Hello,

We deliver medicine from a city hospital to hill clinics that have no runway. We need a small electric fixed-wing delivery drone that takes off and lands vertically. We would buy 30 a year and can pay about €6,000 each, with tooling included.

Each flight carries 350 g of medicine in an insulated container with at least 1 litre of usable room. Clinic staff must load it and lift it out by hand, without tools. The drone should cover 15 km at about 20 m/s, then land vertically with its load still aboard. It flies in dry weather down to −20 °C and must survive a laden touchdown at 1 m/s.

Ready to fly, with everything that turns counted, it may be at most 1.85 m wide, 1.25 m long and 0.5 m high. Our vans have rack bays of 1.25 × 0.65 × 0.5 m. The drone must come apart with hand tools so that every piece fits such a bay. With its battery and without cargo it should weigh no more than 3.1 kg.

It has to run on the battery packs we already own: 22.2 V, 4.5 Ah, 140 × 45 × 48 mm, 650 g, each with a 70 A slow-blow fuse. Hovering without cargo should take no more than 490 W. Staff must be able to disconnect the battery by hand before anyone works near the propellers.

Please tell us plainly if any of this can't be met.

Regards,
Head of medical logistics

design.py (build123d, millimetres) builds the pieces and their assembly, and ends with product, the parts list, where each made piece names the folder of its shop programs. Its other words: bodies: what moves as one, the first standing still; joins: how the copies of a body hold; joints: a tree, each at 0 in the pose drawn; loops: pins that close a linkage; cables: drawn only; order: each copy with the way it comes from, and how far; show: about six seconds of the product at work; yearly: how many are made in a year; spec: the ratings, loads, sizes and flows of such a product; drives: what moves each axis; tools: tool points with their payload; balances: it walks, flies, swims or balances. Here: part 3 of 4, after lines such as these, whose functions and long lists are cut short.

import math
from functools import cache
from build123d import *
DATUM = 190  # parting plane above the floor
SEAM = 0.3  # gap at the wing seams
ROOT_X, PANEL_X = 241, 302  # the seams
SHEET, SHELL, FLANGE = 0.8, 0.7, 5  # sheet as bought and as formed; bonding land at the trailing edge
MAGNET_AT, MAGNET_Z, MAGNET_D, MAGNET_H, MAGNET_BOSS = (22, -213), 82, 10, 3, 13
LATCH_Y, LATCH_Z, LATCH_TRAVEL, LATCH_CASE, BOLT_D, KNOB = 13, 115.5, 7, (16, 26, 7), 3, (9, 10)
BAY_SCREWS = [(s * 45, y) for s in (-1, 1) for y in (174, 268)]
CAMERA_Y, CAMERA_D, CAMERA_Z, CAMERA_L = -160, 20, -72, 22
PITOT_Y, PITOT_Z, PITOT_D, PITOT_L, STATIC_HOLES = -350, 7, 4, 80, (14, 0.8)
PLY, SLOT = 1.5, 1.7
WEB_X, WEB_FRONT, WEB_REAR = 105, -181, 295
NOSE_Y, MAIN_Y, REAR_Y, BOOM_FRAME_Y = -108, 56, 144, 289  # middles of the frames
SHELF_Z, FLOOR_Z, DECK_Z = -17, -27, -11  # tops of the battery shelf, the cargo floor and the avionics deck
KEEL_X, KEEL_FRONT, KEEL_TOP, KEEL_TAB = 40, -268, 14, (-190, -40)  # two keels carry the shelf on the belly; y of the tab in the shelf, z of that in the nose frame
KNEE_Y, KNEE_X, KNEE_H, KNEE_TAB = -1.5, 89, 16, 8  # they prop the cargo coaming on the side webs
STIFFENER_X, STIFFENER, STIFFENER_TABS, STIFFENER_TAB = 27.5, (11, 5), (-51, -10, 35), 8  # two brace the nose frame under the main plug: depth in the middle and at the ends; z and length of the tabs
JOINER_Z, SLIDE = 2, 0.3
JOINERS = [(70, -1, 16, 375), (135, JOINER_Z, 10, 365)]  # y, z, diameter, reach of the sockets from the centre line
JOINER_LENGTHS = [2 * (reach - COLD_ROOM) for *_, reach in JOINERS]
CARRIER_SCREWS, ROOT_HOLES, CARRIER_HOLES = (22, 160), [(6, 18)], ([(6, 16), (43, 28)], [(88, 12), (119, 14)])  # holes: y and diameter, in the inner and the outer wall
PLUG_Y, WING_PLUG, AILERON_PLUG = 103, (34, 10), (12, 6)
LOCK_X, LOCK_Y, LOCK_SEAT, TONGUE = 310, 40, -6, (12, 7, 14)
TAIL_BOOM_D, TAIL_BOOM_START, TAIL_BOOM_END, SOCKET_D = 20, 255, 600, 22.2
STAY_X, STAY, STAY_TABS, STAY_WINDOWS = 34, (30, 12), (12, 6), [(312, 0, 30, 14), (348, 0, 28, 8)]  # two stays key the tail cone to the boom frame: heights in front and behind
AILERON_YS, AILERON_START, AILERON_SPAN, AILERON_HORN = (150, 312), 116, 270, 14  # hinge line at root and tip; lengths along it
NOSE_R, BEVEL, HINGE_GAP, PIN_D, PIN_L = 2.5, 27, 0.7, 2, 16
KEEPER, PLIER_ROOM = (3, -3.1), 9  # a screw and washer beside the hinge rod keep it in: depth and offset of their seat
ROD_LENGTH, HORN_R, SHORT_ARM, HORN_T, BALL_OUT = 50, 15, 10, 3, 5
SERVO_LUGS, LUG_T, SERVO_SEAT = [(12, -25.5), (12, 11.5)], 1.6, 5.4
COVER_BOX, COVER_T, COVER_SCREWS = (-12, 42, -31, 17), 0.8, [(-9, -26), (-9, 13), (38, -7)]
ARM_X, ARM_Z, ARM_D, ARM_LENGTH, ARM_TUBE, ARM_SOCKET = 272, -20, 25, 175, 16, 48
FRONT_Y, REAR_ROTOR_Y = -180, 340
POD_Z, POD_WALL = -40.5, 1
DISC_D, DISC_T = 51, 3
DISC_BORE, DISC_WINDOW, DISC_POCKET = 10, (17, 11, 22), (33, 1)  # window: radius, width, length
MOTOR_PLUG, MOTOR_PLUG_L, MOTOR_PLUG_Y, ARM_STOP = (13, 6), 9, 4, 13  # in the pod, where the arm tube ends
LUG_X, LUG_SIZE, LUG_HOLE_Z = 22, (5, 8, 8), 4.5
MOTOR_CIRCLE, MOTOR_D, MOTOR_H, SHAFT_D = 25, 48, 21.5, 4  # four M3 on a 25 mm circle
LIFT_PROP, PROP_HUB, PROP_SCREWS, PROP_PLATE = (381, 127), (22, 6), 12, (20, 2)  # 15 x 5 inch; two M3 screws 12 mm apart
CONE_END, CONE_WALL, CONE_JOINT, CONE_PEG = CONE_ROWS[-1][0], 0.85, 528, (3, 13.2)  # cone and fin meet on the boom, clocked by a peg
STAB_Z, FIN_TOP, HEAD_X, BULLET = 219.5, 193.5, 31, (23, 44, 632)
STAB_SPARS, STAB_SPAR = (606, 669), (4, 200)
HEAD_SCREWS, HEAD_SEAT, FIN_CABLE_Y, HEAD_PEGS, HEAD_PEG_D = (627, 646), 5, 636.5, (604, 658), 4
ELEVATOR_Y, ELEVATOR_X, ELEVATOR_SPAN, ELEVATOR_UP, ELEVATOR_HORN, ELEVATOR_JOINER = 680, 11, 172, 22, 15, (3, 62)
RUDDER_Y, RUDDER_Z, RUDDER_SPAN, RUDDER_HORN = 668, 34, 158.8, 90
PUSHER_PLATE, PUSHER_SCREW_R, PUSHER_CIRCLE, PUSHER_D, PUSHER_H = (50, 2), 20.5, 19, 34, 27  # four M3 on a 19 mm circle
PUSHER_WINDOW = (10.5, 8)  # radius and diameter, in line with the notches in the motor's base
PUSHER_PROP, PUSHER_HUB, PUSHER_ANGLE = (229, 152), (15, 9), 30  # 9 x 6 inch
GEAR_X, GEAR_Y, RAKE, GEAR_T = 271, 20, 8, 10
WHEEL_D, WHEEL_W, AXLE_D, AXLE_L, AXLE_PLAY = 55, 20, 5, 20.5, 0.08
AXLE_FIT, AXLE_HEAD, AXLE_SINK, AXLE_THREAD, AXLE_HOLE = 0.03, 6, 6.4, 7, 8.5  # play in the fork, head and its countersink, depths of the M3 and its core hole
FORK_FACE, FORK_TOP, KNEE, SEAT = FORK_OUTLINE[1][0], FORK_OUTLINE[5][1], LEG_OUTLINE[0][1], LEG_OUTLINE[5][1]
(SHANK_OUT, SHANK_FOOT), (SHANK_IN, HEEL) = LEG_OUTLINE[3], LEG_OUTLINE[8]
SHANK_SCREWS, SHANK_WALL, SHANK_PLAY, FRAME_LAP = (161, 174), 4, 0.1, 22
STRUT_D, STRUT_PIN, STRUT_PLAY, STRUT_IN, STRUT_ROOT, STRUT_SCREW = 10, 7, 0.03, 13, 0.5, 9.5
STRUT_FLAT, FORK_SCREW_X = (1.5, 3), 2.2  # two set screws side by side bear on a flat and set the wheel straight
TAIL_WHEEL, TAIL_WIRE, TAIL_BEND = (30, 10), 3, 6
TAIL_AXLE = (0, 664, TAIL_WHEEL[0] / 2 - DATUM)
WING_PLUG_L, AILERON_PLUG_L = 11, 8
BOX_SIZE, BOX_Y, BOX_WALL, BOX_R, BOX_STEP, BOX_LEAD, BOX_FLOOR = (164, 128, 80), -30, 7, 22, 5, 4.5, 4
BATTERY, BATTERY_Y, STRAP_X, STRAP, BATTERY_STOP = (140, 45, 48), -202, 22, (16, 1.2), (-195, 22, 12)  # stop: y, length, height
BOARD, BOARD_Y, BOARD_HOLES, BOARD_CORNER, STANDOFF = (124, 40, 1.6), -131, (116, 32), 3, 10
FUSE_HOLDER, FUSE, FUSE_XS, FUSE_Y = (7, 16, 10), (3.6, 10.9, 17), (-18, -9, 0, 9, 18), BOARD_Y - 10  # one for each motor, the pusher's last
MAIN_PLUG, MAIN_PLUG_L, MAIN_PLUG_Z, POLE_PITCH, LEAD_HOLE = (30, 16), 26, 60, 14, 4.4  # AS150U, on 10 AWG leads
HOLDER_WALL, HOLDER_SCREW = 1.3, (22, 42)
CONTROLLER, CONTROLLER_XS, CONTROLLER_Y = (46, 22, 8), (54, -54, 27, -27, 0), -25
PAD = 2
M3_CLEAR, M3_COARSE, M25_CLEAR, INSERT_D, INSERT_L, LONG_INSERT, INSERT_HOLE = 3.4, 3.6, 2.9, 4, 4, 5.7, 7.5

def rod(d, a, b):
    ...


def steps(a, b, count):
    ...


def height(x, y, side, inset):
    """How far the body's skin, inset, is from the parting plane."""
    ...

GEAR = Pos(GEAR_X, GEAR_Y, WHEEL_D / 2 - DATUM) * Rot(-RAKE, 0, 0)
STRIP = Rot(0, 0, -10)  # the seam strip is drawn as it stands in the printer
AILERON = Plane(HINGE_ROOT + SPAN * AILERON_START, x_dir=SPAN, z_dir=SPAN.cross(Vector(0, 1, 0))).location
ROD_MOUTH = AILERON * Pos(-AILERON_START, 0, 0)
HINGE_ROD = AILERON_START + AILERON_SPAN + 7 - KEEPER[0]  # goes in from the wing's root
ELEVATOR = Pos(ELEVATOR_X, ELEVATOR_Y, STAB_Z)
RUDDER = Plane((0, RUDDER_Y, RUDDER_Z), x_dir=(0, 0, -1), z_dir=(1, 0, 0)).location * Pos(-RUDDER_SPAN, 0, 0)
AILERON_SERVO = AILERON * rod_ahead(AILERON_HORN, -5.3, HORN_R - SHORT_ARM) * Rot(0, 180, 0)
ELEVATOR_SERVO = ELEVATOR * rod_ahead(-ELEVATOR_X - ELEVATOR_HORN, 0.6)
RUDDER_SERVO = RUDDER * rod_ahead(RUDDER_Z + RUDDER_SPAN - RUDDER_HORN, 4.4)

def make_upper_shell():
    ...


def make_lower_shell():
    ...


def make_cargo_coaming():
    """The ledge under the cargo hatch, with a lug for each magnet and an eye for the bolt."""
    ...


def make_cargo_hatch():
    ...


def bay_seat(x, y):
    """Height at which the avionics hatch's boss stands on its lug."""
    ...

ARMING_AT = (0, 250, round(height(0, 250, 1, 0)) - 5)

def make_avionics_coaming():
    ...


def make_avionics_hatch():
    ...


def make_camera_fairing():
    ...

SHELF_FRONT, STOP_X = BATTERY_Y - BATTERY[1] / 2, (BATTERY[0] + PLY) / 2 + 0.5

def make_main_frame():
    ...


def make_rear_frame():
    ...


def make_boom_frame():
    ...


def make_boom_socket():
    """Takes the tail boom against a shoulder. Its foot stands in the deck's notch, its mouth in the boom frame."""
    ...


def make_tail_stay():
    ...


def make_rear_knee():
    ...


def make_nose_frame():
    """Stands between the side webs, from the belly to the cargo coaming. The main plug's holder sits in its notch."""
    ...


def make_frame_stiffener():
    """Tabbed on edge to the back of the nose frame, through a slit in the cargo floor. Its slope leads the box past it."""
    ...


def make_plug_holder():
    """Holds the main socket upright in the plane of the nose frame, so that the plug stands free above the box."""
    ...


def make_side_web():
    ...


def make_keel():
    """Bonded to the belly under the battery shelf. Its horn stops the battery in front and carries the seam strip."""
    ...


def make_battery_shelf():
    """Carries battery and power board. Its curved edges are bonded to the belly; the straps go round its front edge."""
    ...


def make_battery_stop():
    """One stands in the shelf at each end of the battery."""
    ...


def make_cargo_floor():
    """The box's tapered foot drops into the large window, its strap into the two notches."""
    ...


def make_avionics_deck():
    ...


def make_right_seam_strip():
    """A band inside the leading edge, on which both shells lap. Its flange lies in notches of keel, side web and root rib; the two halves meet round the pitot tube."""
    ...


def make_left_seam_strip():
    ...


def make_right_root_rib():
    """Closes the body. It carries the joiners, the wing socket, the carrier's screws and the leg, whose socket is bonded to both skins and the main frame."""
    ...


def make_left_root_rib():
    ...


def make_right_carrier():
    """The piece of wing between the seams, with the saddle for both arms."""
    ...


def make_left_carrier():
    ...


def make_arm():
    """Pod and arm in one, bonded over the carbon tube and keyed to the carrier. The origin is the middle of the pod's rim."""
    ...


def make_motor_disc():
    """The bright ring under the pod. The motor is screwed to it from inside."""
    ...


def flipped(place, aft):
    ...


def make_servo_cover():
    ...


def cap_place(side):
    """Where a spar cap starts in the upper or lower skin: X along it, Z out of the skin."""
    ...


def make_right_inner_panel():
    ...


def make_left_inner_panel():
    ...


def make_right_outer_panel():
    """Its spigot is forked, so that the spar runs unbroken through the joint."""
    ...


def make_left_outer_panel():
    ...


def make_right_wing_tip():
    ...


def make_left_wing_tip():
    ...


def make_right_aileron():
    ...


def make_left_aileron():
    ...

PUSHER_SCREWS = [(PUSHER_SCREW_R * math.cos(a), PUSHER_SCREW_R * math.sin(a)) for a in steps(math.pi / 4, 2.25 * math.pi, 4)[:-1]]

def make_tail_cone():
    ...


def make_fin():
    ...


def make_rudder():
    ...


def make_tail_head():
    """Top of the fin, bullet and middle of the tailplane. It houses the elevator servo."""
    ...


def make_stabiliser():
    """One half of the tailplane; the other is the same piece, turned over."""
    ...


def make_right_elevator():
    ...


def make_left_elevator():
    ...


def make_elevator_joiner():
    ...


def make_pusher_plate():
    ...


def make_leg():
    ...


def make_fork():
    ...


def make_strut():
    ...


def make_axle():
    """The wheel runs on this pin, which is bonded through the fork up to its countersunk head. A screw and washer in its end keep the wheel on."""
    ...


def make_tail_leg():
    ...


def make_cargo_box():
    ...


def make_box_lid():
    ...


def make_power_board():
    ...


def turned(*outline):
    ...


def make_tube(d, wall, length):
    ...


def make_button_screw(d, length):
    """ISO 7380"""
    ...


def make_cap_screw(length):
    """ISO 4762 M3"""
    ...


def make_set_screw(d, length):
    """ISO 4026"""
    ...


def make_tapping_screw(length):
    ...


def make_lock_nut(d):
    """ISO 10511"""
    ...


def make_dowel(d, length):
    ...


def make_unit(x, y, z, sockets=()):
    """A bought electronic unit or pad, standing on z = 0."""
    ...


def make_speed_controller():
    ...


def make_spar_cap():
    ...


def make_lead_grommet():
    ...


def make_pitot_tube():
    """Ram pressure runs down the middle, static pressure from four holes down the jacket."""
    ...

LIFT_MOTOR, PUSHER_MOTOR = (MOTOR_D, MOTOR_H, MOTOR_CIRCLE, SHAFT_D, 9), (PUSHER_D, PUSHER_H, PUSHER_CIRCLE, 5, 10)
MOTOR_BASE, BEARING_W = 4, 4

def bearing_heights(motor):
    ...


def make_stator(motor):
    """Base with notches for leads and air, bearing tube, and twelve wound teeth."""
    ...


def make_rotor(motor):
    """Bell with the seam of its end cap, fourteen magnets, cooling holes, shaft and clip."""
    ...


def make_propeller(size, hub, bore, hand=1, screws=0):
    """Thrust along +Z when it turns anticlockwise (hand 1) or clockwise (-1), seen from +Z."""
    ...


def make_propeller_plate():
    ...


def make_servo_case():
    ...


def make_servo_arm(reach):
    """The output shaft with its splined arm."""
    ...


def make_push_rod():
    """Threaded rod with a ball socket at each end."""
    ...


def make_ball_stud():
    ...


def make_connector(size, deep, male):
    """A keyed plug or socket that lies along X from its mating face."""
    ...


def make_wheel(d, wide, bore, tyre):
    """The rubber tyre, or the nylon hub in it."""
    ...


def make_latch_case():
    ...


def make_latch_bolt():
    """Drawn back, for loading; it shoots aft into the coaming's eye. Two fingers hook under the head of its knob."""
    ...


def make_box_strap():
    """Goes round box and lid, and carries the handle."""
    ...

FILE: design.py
def make_strap():
    with BuildPart() as part:
        with BuildSketch(Plane.YZ):
            with Locations((0, (BATTERY[2] - PLY) / 2)):
                RectangleRounded(BATTERY[1] + 2 * STRAP[1], BATTERY[2] + PLY + 2 * STRAP[1], STRAP[1])
                Rectangle(BATTERY[1], BATTERY[2] + PLY, mode=Mode.SUBTRACT)
        extrude(amount=STRAP[0] / 2, both=True)
    return part.part


def make_fuse():
    """A blade fuse in its holder, which is soldered to the power board."""
    with BuildPart() as part:
        for size in (FUSE_HOLDER, FUSE):
            Box(*size, align=(Align.CENTER, Align.CENTER, Align.MIN))
    return part.part


def make_standoff():
    with BuildPart() as part:
        with BuildSketch():
            RegularPolygon(2.75, 6, major_radius=False)
            Circle(1.5, mode=Mode.SUBTRACT)
        extrude(amount=STANDOFF)
    return part.part


def make_arming_button():
    return turned((0, -19), (3, -19), (3, -6), (3.5, -6), (3.5, 0), (5.5, 0), (5.5, 1.8), (2, 1.8), (2, 4.5), (0, 4.5))


def make_button_nut():
    with BuildPart() as part:
        with BuildSketch():
            RegularPolygon(5, 6, major_radius=False)
            Circle(3.5, mode=Mode.SUBTRACT)
        extrude(amount=-2)
    return part.part


def make_collar():
    with BuildPart() as part:
        add(make_tube(9, (9 - TAIL_WIRE) / 2, 5))
        add(rod(3, (0, 0, 2.5), (0, 5, 2.5)), mode=Mode.SUBTRACT)
    return part.part


def make_camera():
    return turned((0, -2), (4, -2), (6.5, -1), (6.5, 0), (CAMERA_D / 2, 0), (CAMERA_D / 2, CAMERA_L), (0, CAMERA_L))


# ---------------------------------------------------------------- where the copies lie. Copy 1 is on the right, 2 on the left

AIR = Pos(0, 0, DATUM)
DOWN, UPRIGHT, LENGTHWISE, TO_RIGHT, FORWARD, AFT = Rot(180, 0, 0), Rot(90, 0, 0), Plane.YZ.location, Rot(0, 90, 0), Rot(90, 0, 0), Rot(-90, 0, 0)
OVER, ROUND = Rot(0, 180, 0), Rot(0, 0, 180)


def left(place, turn=Location()):
    """The mirror image of a place; turn is the rotation that stands for the mirroring of a symmetric piece."""
    plane = Plane(place)
    o, x, z = plane.origin, plane.x_dir, plane.z_dir
    return Plane((-o.X, o.Y, o.Z), x_dir=(x.X, -x.Y, -x.Z), z_dir=(-z.X, z.Y, z.Z)).location * turn


def both(*places, turn=Location()):
    return [*places, *[left(p, turn) for p in places]]


def on_belly(x, y, bed):
    """A place on the inside of the lower shell, on a bed of this thickness: X aft, Z square to the skin."""
    spot = lambda u, v: Vector(x + u, y + v, -height(abs(x + u), y + v, -1, SHELL))
    aft = spot(0, 10) - spot(0, -10)
    return Plane(spot(0, 0), x_dir=aft, z_dir=(spot(10, 0) - spot(-10, 0)).cross(aft)).offset(bed).location


def servo_set(place, aft, horn, angle=0, reach=HORN_R):
    """Where a servo and its linkage lie; horn is the root of the control surface's horn, turned like the servo."""
    arm, case = place * Rot(angle, 0, 0), flipped(place, aft)
    balls = [p * Pos(-BALL_OUT, 0, r) for p, r in ((arm, reach), (horn, HORN_R))]
    x, y = Plane(place).x_dir, balls[1].position - balls[0].position
    return {"case": [case], "arm": [arm], "cover": [flipped(place * Pos(0, 0, SERVO_SEAT + COVER_T / 2), aft)], "stud": balls,
            "rod": [Plane(balls[0].position, x_dir=x, z_dir=x.cross(y)).location], "nut": [p * Pos(BALL_OUT + HORN_T / 2, 0, 0) * TO_RIGHT for p in balls],
            "lug screw": [place * Pos(x, aft * y, LUG_T / 2) for x, y in SERVO_LUGS], "cover screw": [place * Pos(x, aft * y, SERVO_SEAT + COVER_T) for x, y in COVER_SCREWS]}


RAISED = ELEVATOR * Rot(ELEVATOR_UP, 0, 0)
SERVOS = [servo_set(AILERON_SERVO, 1, AILERON * Pos(AILERON_HORN, 0, 0) * OVER, reach=SHORT_ARM), None, servo_set(ELEVATOR_SERVO, -1, RAISED * Pos(-ELEVATOR_X - ELEVATOR_HORN, 0, 0), ELEVATOR_UP),
          servo_set(RUDDER_SERVO, 1, RUDDER * Pos(RUDDER_Z + RUDDER_SPAN - RUDDER_HORN, 0, 0))]
SERVOS[1] = {kind: [left(p, ROUND if kind == "arm" else Location() if "screw" in kind or kind == "nut" else OVER) for p in places] for kind, places in SERVOS[0].items()}
servos = lambda kind: [p for s in SERVOS for p in s[kind]]

# Lift rotors: front right, front left, rear right, rear left
PODS = [Pos(s * ARM_X, y, POD_Z) * Rot(0, 0, turn) for y, turn in ((FRONT_Y, 0), (REAR_ROTOR_Y, 180)) for s in (1, -1)]
MOTOR_PLUG_AT = Pos(0, MOTOR_PLUG_Y, ARM_Z - POD_Z) * Rot(0, 0, -90)
MOTORS = [p * Pos(0, 0, -DISC_T) for p in PODS]
ROTORS = [m * Rot(0, 0, angle) for m, angle in zip(MOTORS, (-41, -33, 90, 90))]
HUBS = [r * Pos(0, 0, -MOTOR_H) for r in ROTORS]
PUSHER = Pos(0, CONE_END + PUSHER_PLATE[1], 0) * FORWARD
PUSHER_ROTOR = PUSHER * Rot(0, 0, -PUSHER_ANGLE)
FACE = ROOT_X + SEAM  # where a carrier meets its root rib
GEARS = both(GEAR, turn=ROUND)
COLLARS = both(Pos(TAIL_AXLE) * Pos(TAIL_WHEEL[1] / 2 + 0.3, 0, 0) * TO_RIGHT)
WHEEL_X = FORK_FACE + AXLE_L / 2
MAGNETS = both(Pos(*MAGNET_AT, MAGNET_Z))
BOARD_POSTS = [Pos(sx * BOARD_HOLES[0] / 2, BOARD_Y + sy * BOARD_HOLES[1] / 2, SHELF_Z) for sx in (1, -1) for sy in (1, -1)]
BOARD_TOP = SHELF_Z + STANDOFF + BOARD[2]
CONTROLLERS = [on_belly(x, CONTROLLER_Y, 0.35) for x in CONTROLLER_XS]
MAIN_PLUG_AT = Plane((0, NOSE_Y, MAIN_PLUG_Z), x_dir=(0, 0, 1), z_dir=(0, 1, 0)).location
KEEPERS = both(ROD_MOUTH * Pos(*KEEPER, 0) * Rot(0, -90, 0))
AUTOPILOT, AUTOPILOT_Y = (38, 55, 15), 190
GPS_AT, RADIO_AT, RECEIVER_AT, AIRSPEED_AT = (58, 230, DECK_Z), (42, 185, DECK_Z), (-42, 185, DECK_Z), (PLY / 2 - KEEL_X, -246, -10)

if __name__ == "__main__":
    arm, disc, arm_tube, leg, fork, strut, axle = make_arm(), make_motor_disc(), make_tube(ARM_TUBE, 0.75, ARM_LENGTH - ARM_STOP + ARM_SOCKET), make_leg(), make_fork(), make_strut(), make_axle()
    web, stay, stiffener, stab, cover = make_side_web(), make_tail_stay(), make_frame_stiffener(), make_stabiliser(), make_servo_cover()
    stator, rotor, bearing, pusher_bearing = make_stator(LIFT_MOTOR), make_rotor(LIFT_MOTOR), make_tube(9, 2.5, BEARING_W), make_tube(10, 2.5, BEARING_W)
    prop_cw, prop_ccw = (make_propeller(LIFT_PROP, PROP_HUB, SHAFT_D, hand, PROP_SCREWS) for hand in (-1, 1))
    case, short_arm, long_arm, push_rod, stud, nut = make_servo_case(), make_servo_arm(SHORT_ARM), make_servo_arm(HORN_R), make_push_rod(), make_ball_stud(), make_lock_nut(2)
    m3x6, m3x8, m3x10, m3x12, m25x6, m25x8 = (make_button_screw(*size) for size in ((3, 6), (3, 8), (3, 10), (3, 12), (2.5, 6), (2.5, 8)))
    axle_screw, set_screw, keeper, cap = make_cap_screw(6), make_set_screw(2.5, 4), make_tube(6, 1.65, 0.5), make_spar_cap()
    tapping, insert, pin, magnet, washer = make_tapping_screw(6.5), make_tube(INSERT_D, 0.5, -INSERT_L), make_dowel(PIN_D, PIN_L), make_dowel(MAGNET_D, MAGNET_H), make_tube(7, 1.9, 0.5)
    long_insert, hinge_rod, knee, keel, stop = make_tube(INSERT_D, 0.5, -LONG_INSERT), make_dowel(PIN_D, HINGE_ROD), make_rear_knee(), make_keel(), make_battery_stop()
    motor_socket, motor_plug = (make_connector(MOTOR_PLUG, MOTOR_PLUG_L, male) for male in (False, True))
    tyre, hub = (make_wheel(WHEEL_D, WHEEL_W, AXLE_D, k) for k in (True, False))
    socket, plug, small_socket, small_plug = (make_connector(size, deep, male) for size, deep in ((WING_PLUG, WING_PLUG_L), (AILERON_PLUG, AILERON_PLUG_L)) for male in (False, True))
    controller, plate, spar, strap, standoff, fuse = make_speed_controller(), make_propeller_plate(), make_dowel(*STAB_SPAR), make_strap(), make_standoff(), make_fuse()
    assembly = Compound(children=[
        AIR * make_upper_shell(),  # Upper shell-1
        AIR * make_lower_shell(),  # Lower shell-1
        AIR * make_cargo_coaming(),  # Cargo coaming-1

        AIR * make_cargo_hatch(),  # Cargo hatch-1
        AIR * make_avionics_coaming(),  # Avionics coaming-1
        AIR * make_avionics_hatch(),  # Avionics hatch-1
        *[AIR * Pos(x, y, bay_seat(x, y) + 1.6) * tapping for x, y in BAY_SCREWS],  # Hatch screw
        *[AIR * p * Pos(0, 0, z) * magnet for z in (-MAGNET_H, 0.2) for p in MAGNETS],  # Magnet
        AIR * Pos(0, LATCH_Y, LATCH_Z) * make_latch_case(),  # Latch case-1
        AIR * Pos(0, LATCH_Y, LATCH_Z) * make_latch_bolt(),  # Latch bolt-1
        AIR * Pos(0, CAMERA_Y, CAMERA_Z) * make_camera_fairing(),  # Camera fairing-1
        AIR * Pos(0, CAMERA_Y, CAMERA_Z + 1.5) * make_camera(),  # Landing camera-1
        AIR * Pos(0, PITOT_Y, PITOT_Z) * AFT * make_pitot_tube(),  # Pitot tube-1
        AIR * Pos(0, NOSE_Y, 0) * UPRIGHT * make_nose_frame(),  # Nose frame-1
        *[AIR * Pos(s * STIFFENER_X, 0, 0) * LENGTHWISE * stiffener for s in (1, -1)],  # Frame stiffener
        AIR * Pos(0, MAIN_Y, 0) * UPRIGHT * make_main_frame(),  # Main frame-1
        AIR * Pos(0, REAR_Y, 0) * UPRIGHT * make_rear_frame(),  # Rear frame-1
        AIR * Pos(0, BOOM_FRAME_Y, 0) * UPRIGHT * make_boom_frame(),  # Boom frame-1
        *[AIR * Pos(s * WEB_X, 0, 0) * LENGTHWISE * web for s in (1, -1)],  # Side web
        *[AIR * Pos(s * KEEL_X, 0, 0) * LENGTHWISE * keel for s in (1, -1)],  # Keel
        AIR * Pos(0, 0, SHELF_Z) * make_battery_shelf(),  # Battery shelf-1
        *[AIR * Pos(s * STOP_X, BATTERY_STOP[0], SHELF_Z) * LENGTHWISE * stop for s in (1, -1)],  # Battery stop
        *[AIR * p * knee for p in both(Pos(0, KNEE_Y, 0) * UPRIGHT, turn=OVER)],  # Rear knee
        AIR * Pos(0, 0, FLOOR_Z) * make_cargo_floor(),  # Cargo floor-1
        AIR * Pos(0, 0, DECK_Z) * make_avionics_deck(),  # Avionics deck-1
        AIR * make_boom_socket(),  # Boom socket-1
        *[AIR * Pos(s * STAY_X, 0, 0) * LENGTHWISE * stay for s in (1, -1)],  # Tail stay
        AIR * STRIP * make_right_seam_strip(),  # Right seam strip-1
        AIR * left(STRIP) * make_left_seam_strip(),  # Left seam strip-1
        AIR * make_right_root_rib(),  # Right root rib-1
        AIR * make_left_root_rib(),  # Left root rib-1
        AIR * Pos(-JOINER_LENGTHS[0] / 2, *JOINERS[0][:2]) * TO_RIGHT * make_tube(JOINERS[0][2], 0.75, JOINER_LENGTHS[0]),  # Front joiner-1
        AIR * Pos(-JOINER_LENGTHS[1] / 2, *JOINERS[1][:2]) * TO_RIGHT * make_tube(JOINERS[1][2], 0.5, JOINER_LENGTHS[1]),  # Rear joiner-1
        *[AIR * p * socket for p in both(Pos(FACE, PLUG_Y, JOINER_Z), turn=ROUND)],  # Wing socket
        *[AIR * p * plug for p in both(Pos(FACE, PLUG_Y, JOINER_Z), turn=ROUND)],  # Wing plug
        *[AIR * p * insert for p in both(*[Pos(FACE, y, JOINER_Z) * TO_RIGHT for y in CARRIER_SCREWS])],  # Rib insert
        *[AIR * p * m3x8 for p in both(*[Pos(FACE + 3, y, JOINER_Z) * TO_RIGHT for y in CARRIER_SCREWS])],  # Carrier screw
        AIR * make_right_carrier(),  # Right carrier-1
        AIR * make_left_carrier(),  # Left carrier-1
        *[AIR * p * arm for p in PODS],  # Arm
        *[AIR * p * Pos(0, ARM_STOP, ARM_Z - POD_Z) * AFT * arm_tube for p in PODS],  # Arm tube
        *[AIR * p * MOTOR_PLUG_AT * motor_socket for p in PODS],  # Motor socket
        *[AIR * p * MOTOR_PLUG_AT * motor_plug for p in PODS],  # Motor plug
        *[AIR * p * disc for p in PODS],  # Motor disc
        *[AIR * p * q * m25x6 for p in PODS for q in both(Pos(LUG_X + 2, 0, LUG_HOLE_Z) * TO_RIGHT)],  # Pod screw
        *[AIR * p * q * Pos(0, 0, -DISC_POCKET[1]) * m3x6 for p in PODS for q in PolarLocations(MOTOR_CIRCLE / 2, 4, 45)],  # Motor screw
        *[AIR * p * stator for p in MOTORS],  # Lift stator
        *[AIR * p * Pos(0, 0, z) * bearing for p in MOTORS for z in bearing_heights(LIFT_MOTOR)],  # Lift bearing
        *[AIR * p * rotor for p in ROTORS],  # Lift rotor
        *[AIR * p * prop_cw for p in (HUBS[0], HUBS[3])],  # Clockwise propeller
        *[AIR * p * prop_ccw for p in (HUBS[1], HUBS[2])],  # Anticlockwise propeller
        *[AIR * p * Pos(0, 0, -PROP_HUB[1]) * plate for p in HUBS],  # Propeller plate
        *[AIR * p * Pos(s * PROP_SCREWS / 2, 0, -PROP_HUB[1] - PROP_PLATE[1]) * DOWN * m3x12 for p in HUBS for s in (1, -1)],  # Propeller screw
        *[AIR * p * small_socket for p in both(Pos(PANEL_X - SEAM / 2, PLUG_Y, JOINER_Z), turn=ROUND)],  # Aileron socket
        *[AIR * p * small_plug for p in both(Pos(PANEL_X - SEAM / 2, PLUG_Y, JOINER_Z), turn=ROUND)],  # Aileron plug
        *[AIR * p * insert for p in both(Pos(LOCK_X, LOCK_Y, JOINER_Z - 4) * DOWN)],  # Lock insert
        *[AIR * p * m3x8 for p in both(Pos(LOCK_X, LOCK_Y, LOCK_SEAT) * DOWN)],  # Lock screw
        AIR * make_right_inner_panel(),  # Right inner panel-1
        AIR * make_left_inner_panel(),  # Left inner panel-1
        AIR * make_right_outer_panel(),  # Right outer panel-1
        AIR * make_left_outer_panel(),  # Left outer panel-1
        AIR * make_right_wing_tip(),  # Right wing tip-1
        AIR * make_left_wing_tip(),  # Left wing tip-1
        AIR * AILERON * make_right_aileron(),  # Right aileron-1
        AIR * left(AILERON) * make_left_aileron(),  # Left aileron-1
        *[AIR * p * cap for p in both(cap_place(1), cap_place(-1), turn=ROUND)],  # Spar cap
        *[AIR * p * hinge_rod for p in both(ROD_MOUTH * Pos(KEEPER[0] + 0.2, 0, 0) * TO_RIGHT)],  # Hinge rod
        *[AIR * p * keeper for p in KEEPERS],  # Keeper washer
        *[AIR * p * Pos(0, 0, 0.5) * tapping for p in KEEPERS],  # Keeper screw
        AIR * Pos(0, TAIL_BOOM_START, 0) * AFT * make_tube(TAIL_BOOM_D, 0.5, TAIL_BOOM_END - TAIL_BOOM_START),  # Tail boom-1
        AIR * make_tail_cone(),  # Tail cone-1
        AIR * make_fin(),  # Fin-1
        AIR * RUDDER * make_rudder(),  # Rudder-1
        *[AIR * RUDDER * Pos(x - PIN_L / 2, 0, 0) * TO_RIGHT * pin for x in (0, RUDDER_SPAN)],  # Rudder pin
        AIR * make_tail_head(),  # Tail head-1
        *[AIR * Pos(0, y, FIN_TOP) * long_insert for y in HEAD_SCREWS],  # Fin insert
        *[AIR * Pos(0, y, FIN_TOP + HEAD_SEAT) * m3x10 for y in HEAD_SCREWS],  # Head screw
        *[AIR * Pos(0, 0, STAB_Z) * turn * Pos(0, 0, -STAB_Z) * stab for turn in (Location(), OVER)],  # Stabiliser
        *[AIR * Pos(-STAB_SPAR[1] / 2, y, STAB_Z) * TO_RIGHT * spar for y in STAB_SPARS],  # Tailplane spar
        AIR * RAISED * make_right_elevator(),  # Right elevator-1
        AIR * left(RAISED) * make_left_elevator(),  # Left elevator-1
        AIR * RAISED * Pos(-ELEVATOR_X, 0, 0) * TO_RIGHT * make_elevator_joiner(),  # Elevator joiner-1
        *[AIR * p * pin for p in both(ELEVATOR * Pos(ELEVATOR_SPAN - PIN_L / 2, 0, 0) * TO_RIGHT)],  # Elevator pin
        *[AIR * p * case for p in servos("case")],  # Servo case
        *[AIR * p * short_arm for p in servos("arm")[:2]],  # Short servo arm
        *[AIR * p * long_arm for p in servos("arm")[2:]],  # Long servo arm
        *[AIR * p * cover for p in servos("cover")],  # Servo cover
        *[AIR * p * push_rod for p in servos("rod")],  # Push rod
        *[AIR * p * stud for p in servos("stud")],  # Ball stud
        *[AIR * p * nut for p in servos("nut")],  # Stud nut
        *[AIR * p * tapping for p in servos("lug screw")],  # Servo screw
        *[AIR * p * tapping for p in servos("cover screw")],  # Cover screw
        AIR * PUSHER * make_pusher_plate(),  # Pusher plate-1
        AIR * PUSHER * Pos(0, -PUSHER_WINDOW[0], 0) * make_lead_grommet(),  # Lead grommet-1
        *[AIR * Pos(x, CONE_END, z) * AFT * insert for x, z in PUSHER_SCREWS],  # Tail insert
        *[AIR * PUSHER * Pos(x, z, 0) * DOWN * m3x6 for x, z in PUSHER_SCREWS],  # Plate screw
        *[AIR * PUSHER * p * Pos(0, 0, PUSHER_PLATE[1]) * m3x6 for p in PolarLocations(PUSHER_CIRCLE / 2, 4, 45)],  # Pusher screw
        AIR * PUSHER * make_stator(PUSHER_MOTOR),  # Pusher stator-1
        *[AIR * PUSHER * Pos(0, 0, z) * pusher_bearing for z in bearing_heights(PUSHER_MOTOR)],  # Pusher bearing
        AIR * PUSHER_ROTOR * make_rotor(PUSHER_MOTOR),  # Pusher rotor-1
        AIR * PUSHER_ROTOR * Pos(0, 0, -PUSHER_H) * make_propeller(PUSHER_PROP, PUSHER_HUB, 5, -1),  # Pusher propeller-1
        AIR * PUSHER_ROTOR * Pos(0, 0, -PUSHER_H - PUSHER_HUB[1]) * DOWN * make_tube(10, 2.35, 1),  # Propeller washer-1
        AIR * PUSHER_ROTOR * Pos(0, 0, -PUSHER_H - PUSHER_HUB[1] - 1) * DOWN * make_lock_nut(5),  # Propeller nut-1
        *[AIR * p * leg for p in GEARS],  # Leg
        *[AIR * p * Pos(0, 0, (KNEE + FORK_TOP) / 2) * strut for p in (GEAR, GEARS[1] * ROUND)],  # Strut
        *[AIR * p * fork for p in GEARS],  # Fork
        *[AIR * p * m25x8 for p in both(GEAR * Pos(0, -GEAR_T / 2, KNEE + STRUT_SCREW) * FORWARD)],  # Strut screw
        *[AIR * p * set_screw for p in both(*[GEAR * Pos(s * FORK_SCREW_X, -STRUT_FLAT[0] - 4, FORK_TOP - STRUT_SCREW) * FORWARD for s in (1, -1)])],  # Fork screw
        *[AIR * p * Pos(SHANK_OUT + SHANK_WALL, 0, z) * TO_RIGHT * m3x10 for p in GEARS for z in SHANK_SCREWS],  # Leg screw
        *[AIR * p * Pos(FORK_FACE, 0, 0) * TO_RIGHT * axle for p in GEARS],  # Axle
        *[AIR * p * Pos(FORK_FACE + AXLE_L, 0, 0) * TO_RIGHT * washer for p in GEARS],  # Axle washer
        *[AIR * p * Pos(FORK_FACE + AXLE_L + 0.5, 0, 0) * TO_RIGHT * axle_screw for p in GEARS],  # Axle screw
        *[AIR * p * Pos(WHEEL_X, 0, 0) * TO_RIGHT * tyre for p in GEARS],  # Tyre
        *[AIR * p * Pos(WHEEL_X, 0, 0) * TO_RIGHT * hub for p in GEARS],  # Wheel hub
        AIR * make_tail_leg(),  # Tail leg-1
        AIR * Pos(TAIL_AXLE) * TO_RIGHT * make_wheel(*TAIL_WHEEL, TAIL_WIRE + 0.1, True),  # Tail tyre-1
        AIR * Pos(TAIL_AXLE) * TO_RIGHT * make_wheel(*TAIL_WHEEL, TAIL_WIRE + 0.1, False),  # Tail hub-1
        *[AIR * p * collar for collar in [make_collar()] for p in COLLARS],  # Wheel collar
        *[AIR * p * Pos(0, TAIL_WIRE / 2 + 3, 2.5) * AFT * grub for grub in [make_set_screw(3, 3)] for p in COLLARS],  # Collar screw
        AIR * Pos(0, BOX_Y, FLOOR_Z) * make_cargo_box(),  # Cargo box-1
        AIR * Pos(0, BOX_Y, FLOOR_Z + BOX_SIZE[2]) * make_box_lid(),  # Box lid-1
        AIR * Pos(0, BOX_Y, FLOOR_Z) * make_box_strap(),  # Box strap-1
        AIR * Pos(0, BATTERY_Y, SHELF_Z) * make_unit(*BATTERY),  # Battery-1
        *[AIR * Pos(s * STRAP_X, BATTERY_Y, SHELF_Z) * strap for s in (1, -1)],  # Battery strap
        AIR * Pos(0, NOSE_Y, 0) * make_plug_holder(),  # Plug holder-1
        *[AIR * Pos(s * HOLDER_SCREW[0], NOSE_Y + PLY / 2, HOLDER_SCREW[1]) * AFT * tapping for s in (1, -1)],  # Holder screw
        AIR * MAIN_PLUG_AT * make_connector(MAIN_PLUG, MAIN_PLUG_L, False),  # Main socket-1
        AIR * MAIN_PLUG_AT * make_connector(MAIN_PLUG, MAIN_PLUG_L, True),  # Main plug-1
        AIR * Pos(0, BOARD_Y, SHELF_Z + STANDOFF) * make_power_board(),  # Power board-1
        *[AIR * Pos(x, FUSE_Y, BOARD_TOP) * fuse for x in FUSE_XS[:4]],  # Lift fuse
        AIR * Pos(FUSE_XS[4], FUSE_Y, BOARD_TOP) * fuse,  # Pusher fuse-1
        *[AIR * p * standoff for p in BOARD_POSTS],  # Standoff
        *[AIR * p * Pos(0, 0, -PLY) * DOWN * m3x6 for p in BOARD_POSTS],  # Floor screw
        *[AIR * p * Pos(0, 0, STANDOFF + BOARD[2]) * m3x6 for p in BOARD_POSTS],  # Board screw
        *[AIR * p * controller for p in CONTROLLERS],  # Speed controller
        AIR * Pos(0, AUTOPILOT_Y, DECK_Z) * make_unit(*AUTOPILOT[:2], PAD),  # Damping pad-1
        AIR * Pos(0, AUTOPILOT_Y, DECK_Z + PAD) * make_unit(*AUTOPILOT, [((s * 9, y), 13) for s in (1, -1) for y in (-21, -12, 12, 21)]),  # Autopilot-1
        AIR * Pos(GPS_AT) * make_dowel(36, 12),  # Satellite receiver-1
        AIR * Pos(RADIO_AT) * make_unit(26, 44, 10, [((0, -17), 10)]),  # Telemetry radio-1
        AIR * Pos(RECEIVER_AT) * make_unit(20, 36, 8, [((0, -13), 8)]),  # Control receiver-1
        AIR * Pos(AIRSPEED_AT) * TO_RIGHT * make_unit(16, 20, 10, [((0, 6), 8)]),  # Airspeed sensor-1
        AIR * Pos(ARMING_AT) * make_arming_button(),  # Arming button-1
        AIR * Pos(ARMING_AT) * Pos(0, 0, -1.6) * make_button_nut(),  # Button nut-1
    ])


# ---------------------------------------------------------------- the product

def n(name, *numbers):
    return [f"{name}-{k}" for k in numbers]


def of(name, each, k):
    """The copies that belong to unit k, which has this many of them."""
    return n(name, *range(each * (k - 1) + 1, each * k + 1))


def at(place):
    return list((AIR * (place if isinstance(place, Location) else Pos(place))).position)


def way(place, x, y, z):
    return list((place * Pos(x, y, z)).position - place.position)


def put(copies, source=(0, 0, 1), travel=40):
    return {"put": [copies] if isinstance(copies, str) else copies, "from": list(source), "travel": travel}


def group(name, first, *steps):
    return {"group": name, "steps": [{"put": [first] if isinstance(first, str) else first}, *steps]}


def made(name, material, finish):
    return {name: {"folder": name.lower().replace(" ", "_"), "material": material, "finish": finish}}


def bought(name, what, finish=None, material=None, grams=None, **more):
    return {name: {"bought": what, **{k: v for k, v in (("finish", finish), ("material", material), ("grams", grams)) if v}, **more}}


def tapped(d, pitch, a, b, male=False):
    return {"male": male, "d": d, "pitch": pitch, "from": list(a), "to": list(b)}


def base_threads(motor):
    return [tapped(3, 0.5, p.position, p.position - (0, 0, MOTOR_BASE)) for p in PolarLocations(motor[2] / 2, 4, 45)]


def cable(kind, *points):
    """The cores of a lead, side by side through points of the airframe; a point may carry its direction."""
    d, *finishes = kind
    spots = [Vector(p[:3]) for p in points]
    leg = lambda k: (spots[k + 1] - spots[k]).normalized()
    ways = [Vector(p[3]) if len(p) > 3 else leg(max(k - 1, 0)) + leg(min(k, len(spots) - 2)) for k, p in enumerate(points)]
    ways, beside, count = [w.normalized() for w in ways], [Vector(1, 1, 1)], len(finishes)
    for w in ways:
        beside.append((beside[-1] - w * w.dot(beside[-1])).normalized())
    radius = 0.52 * d / math.sin(math.pi / count) if count > 1 else 0
    core = lambda a: [["airframe", at(tuple(p + (u * math.cos(a) + w.cross(u) * math.sin(a)) * radius)), list(w)] for p, w, u in zip(spots, ways, beside[1:])]
    return [{"d": d, "finish": finish, "through": core(a)} for finish, a in zip(finishes, steps(0, 2 * math.pi, count))]


def side(s, points):
    return [(s * p[0], p[1], p[2], *[(s * w[0], w[1], w[2]) for w in p[3:]]) for p in points]


X, Y, Z, NX, NY, NZ = (1, 0, 0), (0, 1, 0), (0, 0, 1), (-1, 0, 0), (0, -1, 0), (0, 0, -1)
BLACK, WHITE, BRIGHT, CARBON = "#141414 paint", "#f3efe2 paint", "aluminium", "#1c1c1c plastic"
HANDS = [(1, "Right", 1), (2, "Left", -1)]
ROTOR_NAMES = ["front right rotor", "front left rotor", "rear right rotor", "rear left rotor"]
PROPELLERS = ["Clockwise propeller-1", "Anticlockwise propeller-1", "Anticlockwise propeller-2", "Clockwise propeller-2"]
SURFACES = ["right aileron", "left aileron", "elevator", "rudder"]
SURFACE_PIECES = [["Right aileron-1"], ["Left aileron-1"], ["Left elevator-1", "Right elevator-1", "Elevator joiner-1"], ["Rudder-1"]]
SERVO_PLACES = [AILERON_SERVO, left(AILERON_SERVO, OVER), ELEVATOR_SERVO, RUDDER_SERVO]
HINGES = [AILERON * Pos(AILERON_SPAN / 2, 0, 0), left(AILERON * Pos(AILERON_SPAN / 2, 0, 0)), Pos(0, ELEVATOR_Y, STAB_Z), RUDDER * Pos(RUDDER_SPAN / 2, 0, 0)]
SERVO_ARMS = n("Short servo arm", 1, 2) + n("Long servo arm", 1, 2)
ROLL = 31  # the short arm turns an aileron 20 degrees; elevator and rudder follow their servos one to one
THROWS = [[-ROLL, ROLL], [-ROLL, ROLL], [-25 - ELEVATOR_UP, 25 - ELEVATOR_UP], [-25, 25]]
LIFT = "brushless outrunner motor 4106, 400 rpm/V, 24 V 400 W, with two 684ZZ bearings"
CRUISE = "brushless outrunner motor 2812, 700 rpm/V, 24 V 550 W, with two MR105ZZ bearings"
SERVO = "digital metal-gear wing servo 30 x 10 x 30, 6 V 8 W, 0.6 N m, with arm"
LATCH = "hatch slide latch with a knob and a detent at each end"
LINK = "M2 push rod with two ball links, 50 mm centres"

pieces = {}
for entry in [
    *[made(name, "ABS", BLACK) for name in ("Upper shell", "Lower shell")], made("Servo cover", "ABS", "black plastic"),
    *[made(name, "PA12", BLACK) for name in ("Cargo hatch", "Avionics hatch", "Camera fairing", "Arm", "Tail cone", "Fin", "Rudder", "Tail head", "Stabiliser", "Right elevator", "Left elevator")],
    *[made(f"{hand} {name}", "PA12", WHITE) for hand in ("Right", "Left") for name in ("carrier", "inner panel", "outer panel", "wing tip", "aileron")],
    *[made(name, "PA12", "dark grey plastic") for name in ("Cargo coaming", "Avionics coaming", "Right root rib", "Left root rib", "Right seam strip", "Left seam strip", "Boom socket", "Plug holder")],
    *[made(name, "plywood", "birch") for name in ("Nose frame", "Frame stiffener", "Main frame", "Rear frame", "Boom frame", "Side web", "Keel", "Rear knee", "Tail stay", "Battery shelf", "Battery stop", "Cargo floor", "Avionics deck")],
    *[made(name, "aluminium 6061-T6", BRIGHT) for name in ("Motor disc", "Pusher plate", "Leg", "Fork")], made("Strut", "aluminium 7075-T6", BRIGHT),
    made("Axle", "aluminium 7075-T6", BRIGHT), made("Elevator joiner", "aluminium 7075-T6", BRIGHT), made("Tail leg", "stainless spring steel 301", "stainless steel"),
    *[made(name, "foam", "white foam") for name in ("Cargo box", "Box lid")], made("Power board", "FR4", "green"),
    bought("Front joiner", f"carbon fibre tube 16 x 0.75 x {JOINER_LENGTHS[0]}", CARBON, "carbon fibre", 42), bought("Rear joiner", f"carbon fibre tube 10 x 0.5 x {JOINER_LENGTHS[1]}", CARBON, "carbon fibre", 17),
    bought("Arm tube", "carbon fibre tube 16 x 0.75 x 210", CARBON, "carbon fibre", 12), bought("Tail boom", "carbon fibre tube 20 x 0.5 x 345", CARBON, "carbon fibre", 17),
    bought("Spar cap", "pultruded carbon fibre strip 6 x 1 x 375", WHITE, "carbon fibre", 3.5),
    *[bought(f"Main {half}", "AS150U anti-spark battery connector pair, 70 A continuous, 140 A peak", "black plastic", "PA6", 13) for half in ("socket", "plug")],
    bought("Tailplane spar", "carbon fibre rod 4 x 200", CARBON, "carbon fibre", 4), bought("Hinge rod", f"carbon fibre rod {PIN_D} x {HINGE_ROD}", CARBON, "carbon fibre", 1.9),
    *[bought(f"Motor {half}", "three-pole motor connector pair, 30 A", "yellow plastic", "PA6", 1.3) for half in ("socket", "plug")],
    bought("Lift stator", LIFT, "copper", "steel", 40, threads=base_threads(LIFT_MOTOR)), bought("Lift bearing", LIFT, "steel", "steel", 1),
    bought("Lift rotor", LIFT, BLACK, "steel", 30, threads=[tapped(3, 0.5, (s * PROP_SCREWS / 2, 0, -MOTOR_H), (s * PROP_SCREWS / 2, 0, 6 - MOTOR_H)) for s in (1, -1)]),
    bought("Pusher stator", CRUISE, "copper", "steel", 42, threads=base_threads(PUSHER_MOTOR)), bought("Pusher bearing", CRUISE, "steel", "steel", 1),
    bought("Pusher rotor", CRUISE, BLACK, "steel", 30, threads=[tapped(5, 0.8, (0, 0, -PUSHER_H - 7), (0, 0, -PUSHER_H - 18), True)]),
    *[bought(f"{hand} propeller", f"carbon propeller 15 x 5, {hand.lower()}", "#55534a plastic", "carbon fibre", 21) for hand in ("Clockwise", "Anticlockwise")],
    bought("Propeller plate", "propeller cover plate, 12 mm centres", BRIGHT, "aluminium", 1.6), bought("Pusher propeller", "carbon pusher propeller 9 x 6", CARBON, "carbon fibre", 11),
    bought("Lead grommet", "flanged rubber cable grommet for an 8 mm hole", "black rubber", "rubber", 0.1),
    bought("Servo case", SERVO, "dark grey plastic", "aluminium", 20), *[bought(f"{size} servo arm", SERVO, "black plastic", "PA6", 2) for size in ("Short", "Long")],
    bought("Push rod", LINK, "black plastic", "steel", 1.6), bought("Ball stud", LINK, "steel", "steel", 0.7, threads=[tapped(2, 0.4, (BALL_OUT, 0, 0), (BALL_OUT + 4.5, 0, 0), True)]),
    bought("Tyre", "model aircraft wheel 55 x 20", "black rubber", "rubber", 12), bought("Wheel hub", "model aircraft wheel 55 x 20", "black plastic", "PA6", 6),
    bought("Tail tyre", "tail wheel 30 x 10", "black rubber", "rubber", 2.5), bought("Tail hub", "tail wheel 30 x 10", "black plastic", "PA6", 1),
    bought("Wheel collar", f"wheel collar {TAIL_WIRE} mm", BRIGHT, "aluminium", 0.7, threads=[tapped(3, 0.5, (0, 4.5, 2.5), (0, TAIL_WIRE / 2, 2.5))]), bought("Collar screw", "ISO4026 M3x3"),
    bought("Latch case", LATCH, "black plastic", "PA6", 2.5), bought("Latch bolt", LATCH, "blackened steel", "steel", 4),
    bought("Wing socket", "wing connector 6 x 25 A + 3 signal, socket", "black plastic", "PA6", 6), bought("Wing plug", "wing connector 6 x 25 A + 3 signal, plug", "black plastic", "PA6", 6),
    bought("Aileron socket", "3-pin servo connector, socket", "black plastic", "PA6", 1), bought("Aileron plug", "3-pin servo connector, plug", "black plastic", "PA6", 1),
    bought("Battery", "lithium polymer battery pack 6S 22.2 V 4500 mAh 30C with protection board, thermistor and 70 A slow-blow fuse", "blue plastic", "PVC", 650),
    bought("Battery strap", "hook-and-loop strap 16 x 250", "black fabric", "fabric", 3), bought("Box strap", "hook-and-loop carrying strap 16 x 500 with handle", "black fabric", "fabric", 7),
    bought("Speed controller", "brushless speed controller 6S 40 A, sealed, with finned heat sink", "black plastic", "aluminium", 25),
    *[bought(f"{name} fuse", f"mini blade fuse {amps} A, 32 V, with circuit board holder", finish, "PA6", 2.5) for name, amps, finish in (("Lift", 20, "yellow plastic"), ("Pusher", 25, "white plastic"))],
    bought("Standoff", "aluminium standoff M3 x 10, tapped through", BRIGHT, "aluminium", 0.5, threads=[tapped(3, 0.5, (0, 0, 0), (0, 0, STANDOFF))]),
    bought("Autopilot", "flight controller 5 V 2 W with gyros, accelerometers, barometer and two servo rails", "dark grey plastic", "ABS", 37), bought("Damping pad", "self-adhesive damping foam pad", "grey foam", "foam", 1),
    bought("Satellite receiver", "GNSS receiver with compass 5 V 0.5 W", "black plastic", "ABS", 18), bought("Telemetry radio", "telemetry radio 5 V 0.5 W with antenna", "black plastic", "ABS", 14),
    bought("Control receiver", "radio control receiver 5 V 0.3 W with antenna", "black plastic", "ABS", 7), bought("Airspeed sensor", "differential pressure sensor 5 V 0.05 W", "black plastic", "ABS", 4),
    bought("Pitot tube", "pitot-static tube 4 x 80", "blackened steel", "aluminium", 2), bought("Landing camera", "bullet camera 20 mm, 5 V 0.7 W", "black plastic", "ABS", 10),
    bought("Arming button", "arming push button with lamp, 3.3 V", "red plastic", "PA6", 3, threads=[tapped(7, 0.75, (0, 0, 0), (0, 0, -6), True)]),
    bought("Button nut", "panel nut M7 x 0.75", "steel", "steel", 0.7, threads=[tapped(7, 0.75, (0, 0, 0), (0, 0, -2))]), bought("Magnet", f"MAGNET {MAGNET_D}x{MAGNET_H}"),
    *[bought(f"{name} insert", "INSERT M3x4") for name in ("Rib", "Lock", "Tail")], bought("Fin insert", f"INSERT M3x{LONG_INSERT}"),
    *[bought(f"{name} pin", f"ISO2338 {PIN_D}x{PIN_L}") for name in ("Rudder", "Elevator")], *[bought(f"{name} screw", "ISO7380 M3x10") for name in ("Head", "Leg")],
    *[bought(f"{name} screw", "ISO7380 M3x6") for name in ("Motor", "Plate", "Pusher", "Floor", "Board")], *[bought(f"{name} screw", "ISO7380 M3x8") for name in ("Carrier", "Lock")],
    bought("Propeller screw", "ISO7380 M3x12"), bought("Axle screw", "ISO4762 M3x6", "stainless steel"), bought("Fork screw", "ISO4026 M2.5x4"), bought("Pod screw", "ISO7380 M2.5x6"), bought("Strut screw", "ISO7380 M2.5x8"),
    *[bought(f"{name} screw", "TAPPING 2.2x6.5") for name in ("Hatch", "Cover", "Servo", "Keeper", "Holder")], bought("Keeper washer", "ISO7089 M2.5"),
    bought("Stud nut", "ISO10511 M2"), bought("Propeller nut", "ISO10511 M5"), bought("Propeller washer", "ISO7089 M5"), bought("Axle washer", "ISO7089 M3"),
]:
    pieces.update(entry)
pieces["Motor disc"]["threads"] = [tapped(2.5, 0.45, (s * LUG_X, 0, LUG_HOLE_Z), (s * (LUG_X - LUG_SIZE[0]), 0, LUG_HOLE_Z)) for s in (1, -1)]
pieces["Strut"]["threads"] = [tapped(2.5, 0.45, *[(0, s * STRUT_PIN / 2, (KNEE - FORK_TOP) / 2 + STRUT_SCREW) for s in (-1, 1)])]
pieces["Leg"]["threads"] = [tapped(3, 0.5, (SHANK_OUT, 0, z), (SHANK_IN, 0, z)) for z in SHANK_SCREWS]
pieces["Axle"]["threads"] = [tapped(3, 0.5, (0, 0, AXLE_L), (0, 0, AXLE_L - AXLE_THREAD))]
pieces["Fork"]["threads"] = [tapped(2.5, 0.45, *[(x, s * y, FORK_TOP - STRUT_SCREW) for y in (GEAR_T / 2, math.sqrt(STRUT_PIN ** 2 / 4 - x * x))])
                             for x in (-FORK_SCREW_X, FORK_SCREW_X) for s in (-1, 1)]

bodies = {"airframe": ["Lower shell-1"], "hatch": ["Cargo hatch-1", "Latch case-1", *n("Magnet", 3, 4)], "latch": ["Latch bolt-1"], "box": ["Cargo box-1", "Box lid-1", "Box strap-1"],
          "pusher": ["Pusher rotor-1", "Pusher propeller-1", "Propeller washer-1", "Propeller nut-1"], "tail wheel": ["Tail tyre-1", "Tail hub-1"]}
joints = [{"name": "pusher", "type": "hinge", "on": "airframe", "moves": "pusher", "at": at(PUSHER), "axis": Y},  # anticlockwise from behind, which tightens its nut
          {"name": "tail wheel", "type": "hinge", "on": "airframe", "moves": "tail wheel", "at": at(TAIL_AXLE), "axis": X},
          # Shut, the hatch is held by its magnets in front and its bolt behind, and it holds the box down
          {"name": "hatch", "type": "slide", "on": "airframe", "moves": "hatch", "at": at((0, BOX_Y, 120)), "axis": Z, "range": [0, 260], "comes_out": True, "holds_by": "hand"},
          {"name": "latch", "type": "slide", "on": "hatch", "moves": "latch", "at": at((0, LATCH_Y, LATCH_Z - 3.5)), "axis": Y, "range": [0, LATCH_TRAVEL], "holds_by": ["Latch bolt-1", "Latch case-1"]},
          {"name": "box", "type": "slide", "on": "airframe", "moves": "box", "at": at((0, BOX_Y, FLOOR_Z)), "axis": Z, "range": [0, 180], "comes_out": True, "holds_by": "hand", "after": {"hatch": 260}}]
# Motor torque is 9.55 / (rpm per volt) N m an ampere: lift 12 A rated and 18 A peak, pusher 15 A and 25 A.
drives = [{"joint": "pusher", "by": ["Pusher stator-1", "Pusher rotor-1"], "rated": 0.2, "peak": 0.34, "speed": 6 * 12000}]
loops = []
for k, name in enumerate(ROTOR_NAMES, 1):
    bodies[name] = [f"Lift rotor-{k}", PROPELLERS[k - 1], f"Propeller plate-{k}", *of("Propeller screw", 2, k)]
    joints.append({"name": name, "type": "hinge", "on": "airframe", "moves": name, "at": at(MOTORS[k - 1]), "axis": Z})
    drives.append({"joint": name, "by": [f"Lift stator-{k}", f"Lift rotor-{k}"], "rated": 0.28, "peak": 0.43, "speed": 6 * 6500})

for k, (name, place, hinge, throw) in enumerate(zip(SURFACES, SERVO_PLACES, HINGES, THROWS), 1):
    axis, balls = way(hinge, 1, 0, 0), SERVOS[k - 1]["stud"]
    bodies[f"{name} servo"] = [SERVO_ARMS[k - 1], f"Ball stud-{2 * k - 1}", f"Stud nut-{2 * k - 1}"]
    bodies[f"{name} rod"] = [f"Push rod-{k}"]
    bodies[name] = [*SURFACE_PIECES[k - 1], f"Ball stud-{2 * k}", f"Stud nut-{2 * k}"]
    joints += [{"name": f"{name} servo", "type": "hinge", "on": "airframe", "moves": f"{name} servo", "at": at(place), "axis": axis, "range": throw},
               {"name": f"{name} rod", "type": "hinge", "on": f"{name} servo", "moves": f"{name} rod", "at": at(balls[0]), "axis": axis},
               {"name": name, "type": "hinge", "on": "airframe", "moves": name, "at": at(hinge), "axis": axis}]
    loops.append({"between": [f"{name} rod", name], "at": at(balls[1]), "axis": axis})
    drives.append({"joint": f"{name} servo", "by": [f"Servo case-{k}", SERVO_ARMS[k - 1]], "rated": 0.3, "peak": 0.6, "speed": 400})
for k, hand, s in HANDS:
    name = f"{hand.lower()} wheel"
    bodies[name] = [f"Tyre-{k}", f"Wheel hub-{k}"]
    joints.append({"name": name, "type": "hinge", "on": "airframe", "moves": name, "at": at(GEARS[k - 1] * Pos(WHEEL_X, 0, 0)), "axis": X})

SHELLS, FRAMES, WEBS, KEELS = ["Upper shell-1", "Lower shell-1"], ["Main frame-1", "Rear frame-1"], n("Side web", 1, 2), n("Keel", 1, 2)
glued = [SHELLS, *[(a, b) for a in SHELLS for b in (*FRAMES, *WEBS, "Boom frame-1", "Right seam strip-1", "Left seam strip-1", "Right root rib-1", "Left root rib-1", "Tail cone-1")],
         *[(a, b) for a in WEBS for b in (*FRAMES, "Nose frame-1", "Boom frame-1", "Battery shelf-1", "Cargo floor-1", "Avionics deck-1")], *[(c, "Lower shell-1") for c in KEELS],
         *[("Nose frame-1", c) for c in (*KEELS, "Battery shelf-1", "Cargo floor-1", "Lower shell-1", "Cargo coaming-1")], *[("Battery shelf-1", c) for c in (*KEELS, *n("Battery stop", 1, 2), "Lower shell-1")],
         *[(a, b) for a in n("Frame stiffener", 1, 2) for b in ("Nose frame-1", "Cargo floor-1")],
         ("Cargo floor-1", "Main frame-1"), ("Plug holder-1", "Main socket-1"), *[("Boom frame-1", c) for c in ("Avionics deck-1", "Boom socket-1")], ("Boom socket-1", "Avionics deck-1"),
         *[(c, "Tail boom-1") for c in ("Boom socket-1", "Tail cone-1", "Fin-1")], ("Fin-1", "Tail cone-1"), *[(a, b) for a in n("Tail stay", 1, 2) for b in ("Boom frame-1", "Tail cone-1")],
         ("Upper shell-1", "Cargo coaming-1"), ("Upper shell-1", "Avionics coaming-1"), ("Lower shell-1", "Camera fairing-1"),
         *[(f"Magnet-{k}", "Cargo coaming-1" if k < 3 else "Cargo hatch-1") for k in (1, 2, 3, 4)], ("Latch case-1", "Cargo hatch-1"),
         ("Pusher plate-1", "Lead grommet-1"), ("Fin-1", "Tail leg-1"), ("Fin-1", "Rudder pin-2"), ("Tail head-1", "Rudder pin-1"), *[("Tail head-1", c) for c in n("Tailplane spar", 1, 2)]]
taped = [*[(c, "Lower shell-1") for c in n("Speed controller", 1, 2, 3, 4, 5)], ("Autopilot-1", "Damping pad-1"), ("Airspeed sensor-1", "Keel-2"), ("Camera fairing-1", "Landing camera-1"),
         *[(c, "Avionics deck-1") for c in ("Damping pad-1", "Satellite receiver-1", "Telemetry radio-1", "Control receiver-1")]]
pressed = [("Fin-1", c) for c in n("Fin insert", 1, 2) + n("Tail insert", 1, 2, 3, 4)]
for k, hand, s in HANDS:
    rib, holder, wing, outer, tip = (f"{hand} {name}-1" for name in ("root rib", "carrier", "inner panel", "outer panel", "wing tip"))
    glued += [*[(rib, c) for c in (*FRAMES, f"Wing socket-{k}")], *[(holder, c) for c in (f"Wing plug-{k}", f"Aileron socket-{k}", *n("Arm tube", k, k + 2), *n("Arm", k, k + 2))],
              *[(f"Arm-{j}", f"{name}-{j}") for j in (k, k + 2) for name in ("Arm tube", "Motor socket")], (wing, outer), (outer, tip), (wing, f"Aileron plug-{k}"),
              *[(f"Rear knee-{k}", c) for c in (f"Side web-{k}", "Cargo coaming-1")], *[(f"{hand} seam strip-1", c) for c in (f"Keel-{k}", f"Side web-{k}", rib, "Pitot tube-1")],
              *[(cap, c) for cap in of("Spar cap", 2, k) for c in (wing, outer)], (f"Axle-{k}", f"Fork-{k}"),
              *[(f"Stabiliser-{k}", c) for c in ("Tail head-1", f"Elevator pin-{k}", *n("Tailplane spar", 1, 2))], (f"{hand} elevator-1", "Elevator joiner-1")]
    pressed += [*[(rib, c) for c in of("Rib insert", 2, k)], (holder, f"Lock insert-{k}")]
joins = [[*pair, "glue"] for pair in glued]  # epoxy; every screw that runs in metal also has thread locker
joins += [[*pair, "glue"] for pair in taped]  # foam tape, and silicone on camera and controllers: each peels off to be changed
joins += [[*pair, "press"] for pair in pressed]  # knurled brass inserts, melted into holes that are drawn at their size afterwards
FUSES = [*n("Lift fuse", 1, 2, 3, 4), "Pusher fuse-1"]
joins += [[c, "Power board-1", "glue"] for c in FUSES]  # soldered
joins += [["Box lid-1", "Cargo box-1", "rests"]]
joins += [[strap, c, "tie"] for strap in n("Battery strap", 1, 2) for c in ("Battery-1", "Battery shelf-1")] + [["Box strap-1", c, "tie"] for c in ("Cargo box-1", "Box lid-1")]  # closed by hook and loop


def fit_servo(k):
    """Servo, cover and linkage go on from outside the skin."""
    out, beside = way(SERVOS[k - 1]["cover screw"][0], 0, 0, 1), way(SERVO_PLACES[k - 1], -1, 0, 0)
    return [put([f"Servo case-{k}", SERVO_ARMS[k - 1]], out), put(of("Servo screw", 2, k), out, 20), put(f"Servo cover-{k}", out), put(of("Cover screw", 3, k), out, 20),
            put([f"Push rod-{k}", *of("Ball stud", 2, k)], beside, 12), put(of("Stud nut", 2, k), [-v for v in beside], 8)]


order = [{"put": ["Side web-1"]},
         group("nose", "Battery shelf-1", put(KEELS, NZ, 60), put(n("Battery stop", 1, 2)), put("Airspeed sensor-1", X, 20), put("Nose frame-1", Y), put(n("Frame stiffener", 1, 2), Y), put("Cargo floor-1", Y),
               put(n("Standoff", 1, 2, 3, 4)), put(n("Floor screw", 1, 2, 3, 4), NZ), group("board", "Power board-1", put(FUSES)), put("@board"), put(n("Board screw", 1, 2, 3, 4)), put("Plug holder-1"), put(n("Holder screw", 1, 2), Y), put("Main socket-1")), put("@nose", NX),
         group("deck", "Avionics deck-1", put("Boom socket-1"), put("Boom frame-1", Y)), put("@deck", NX), put("Side web-2", NX), put("Main frame-1", Z, 160), put("Rear frame-1", Z, 160)]
for k, hand, s in HANDS:
    order += [put(f"{hand} seam strip-1", NY), group(f"{hand} rib", f"{hand} root rib-1", put(of("Rib insert", 2, k), (s, 0, 0), 10), put(f"Wing socket-{k}", (s, 0, 0), 20)),
              put(f"@{hand} rib", (s, 0, 0), 60), put(f"Rear knee-{k}", (-s, 0, 0), 20)]
order += [put(["Damping pad-1", "Satellite receiver-1", "Telemetry radio-1", "Control receiver-1"]), put("Autopilot-1"), put(n("Tail stay", 1, 2), Y), put("Tail boom-1", Y, 50), put("Tail cone-1", Y, 330),
          group("fin", "Fin-1", put(n("Fin insert", 1, 2)), put(n("Tail insert", 1, 2, 3, 4), Y), put("Tail leg-1", NZ),
                put("Wheel collar-1", NX), put(["Tail tyre-1", "Tail hub-1"], NX), put("Wheel collar-2", NX), put(n("Collar screw", 1, 2), Y, 10),
                put("Rudder pin-2", Z, 20), put("Rudder-1", Z, 180), *fit_servo(4)), put("@fin", Y, 100),
          group("belly", "Lower shell-1", put("Camera fairing-1", NZ), put("Landing camera-1"), *[put(f"Speed controller-{k}", way(p, 0, 0, 1), 20) for k, p in enumerate(CONTROLLERS, 1)]), put("@belly", NZ, 100),
          group("back", "Upper shell-1", put(["Cargo coaming-1", "Avionics coaming-1"], NZ, 150), put(n("Magnet", 1, 2))), put("@back", Z, 300), put("Pitot tube-1", NY),
          group("pusher", "Pusher plate-1", put("Lead grommet-1", NY, 10), put(["Pusher stator-1", "Pusher rotor-1", *n("Pusher bearing", 1, 2)], Y), put(n("Pusher screw", 1, 2, 3, 4), NY)), put("@pusher", Y), put(n("Plate screw", 1, 2, 3, 4), Y),
          group("tailplane", "Tail head-1", put("Rudder pin-1", NZ), put("Elevator joiner-1", X, 70), put("Right elevator-1", X), put("Left elevator-1", NX), put(n("Tailplane spar", 1, 2), X, 150),
                *[step for k, hand, s in HANDS for step in (group(f"{hand} stabiliser", f"Stabiliser-{k}", put(f"Elevator pin-{k}", (-s, 0, 0), 20)), put(f"@{hand} stabiliser", (s, 0, 0), 200))]),
          put("@tailplane"), put(n("Head screw", 1, 2), Z, 50), *fit_servo(3), put("Front joiner-1", X, 700), put("Rear joiner-1", X, 700)]
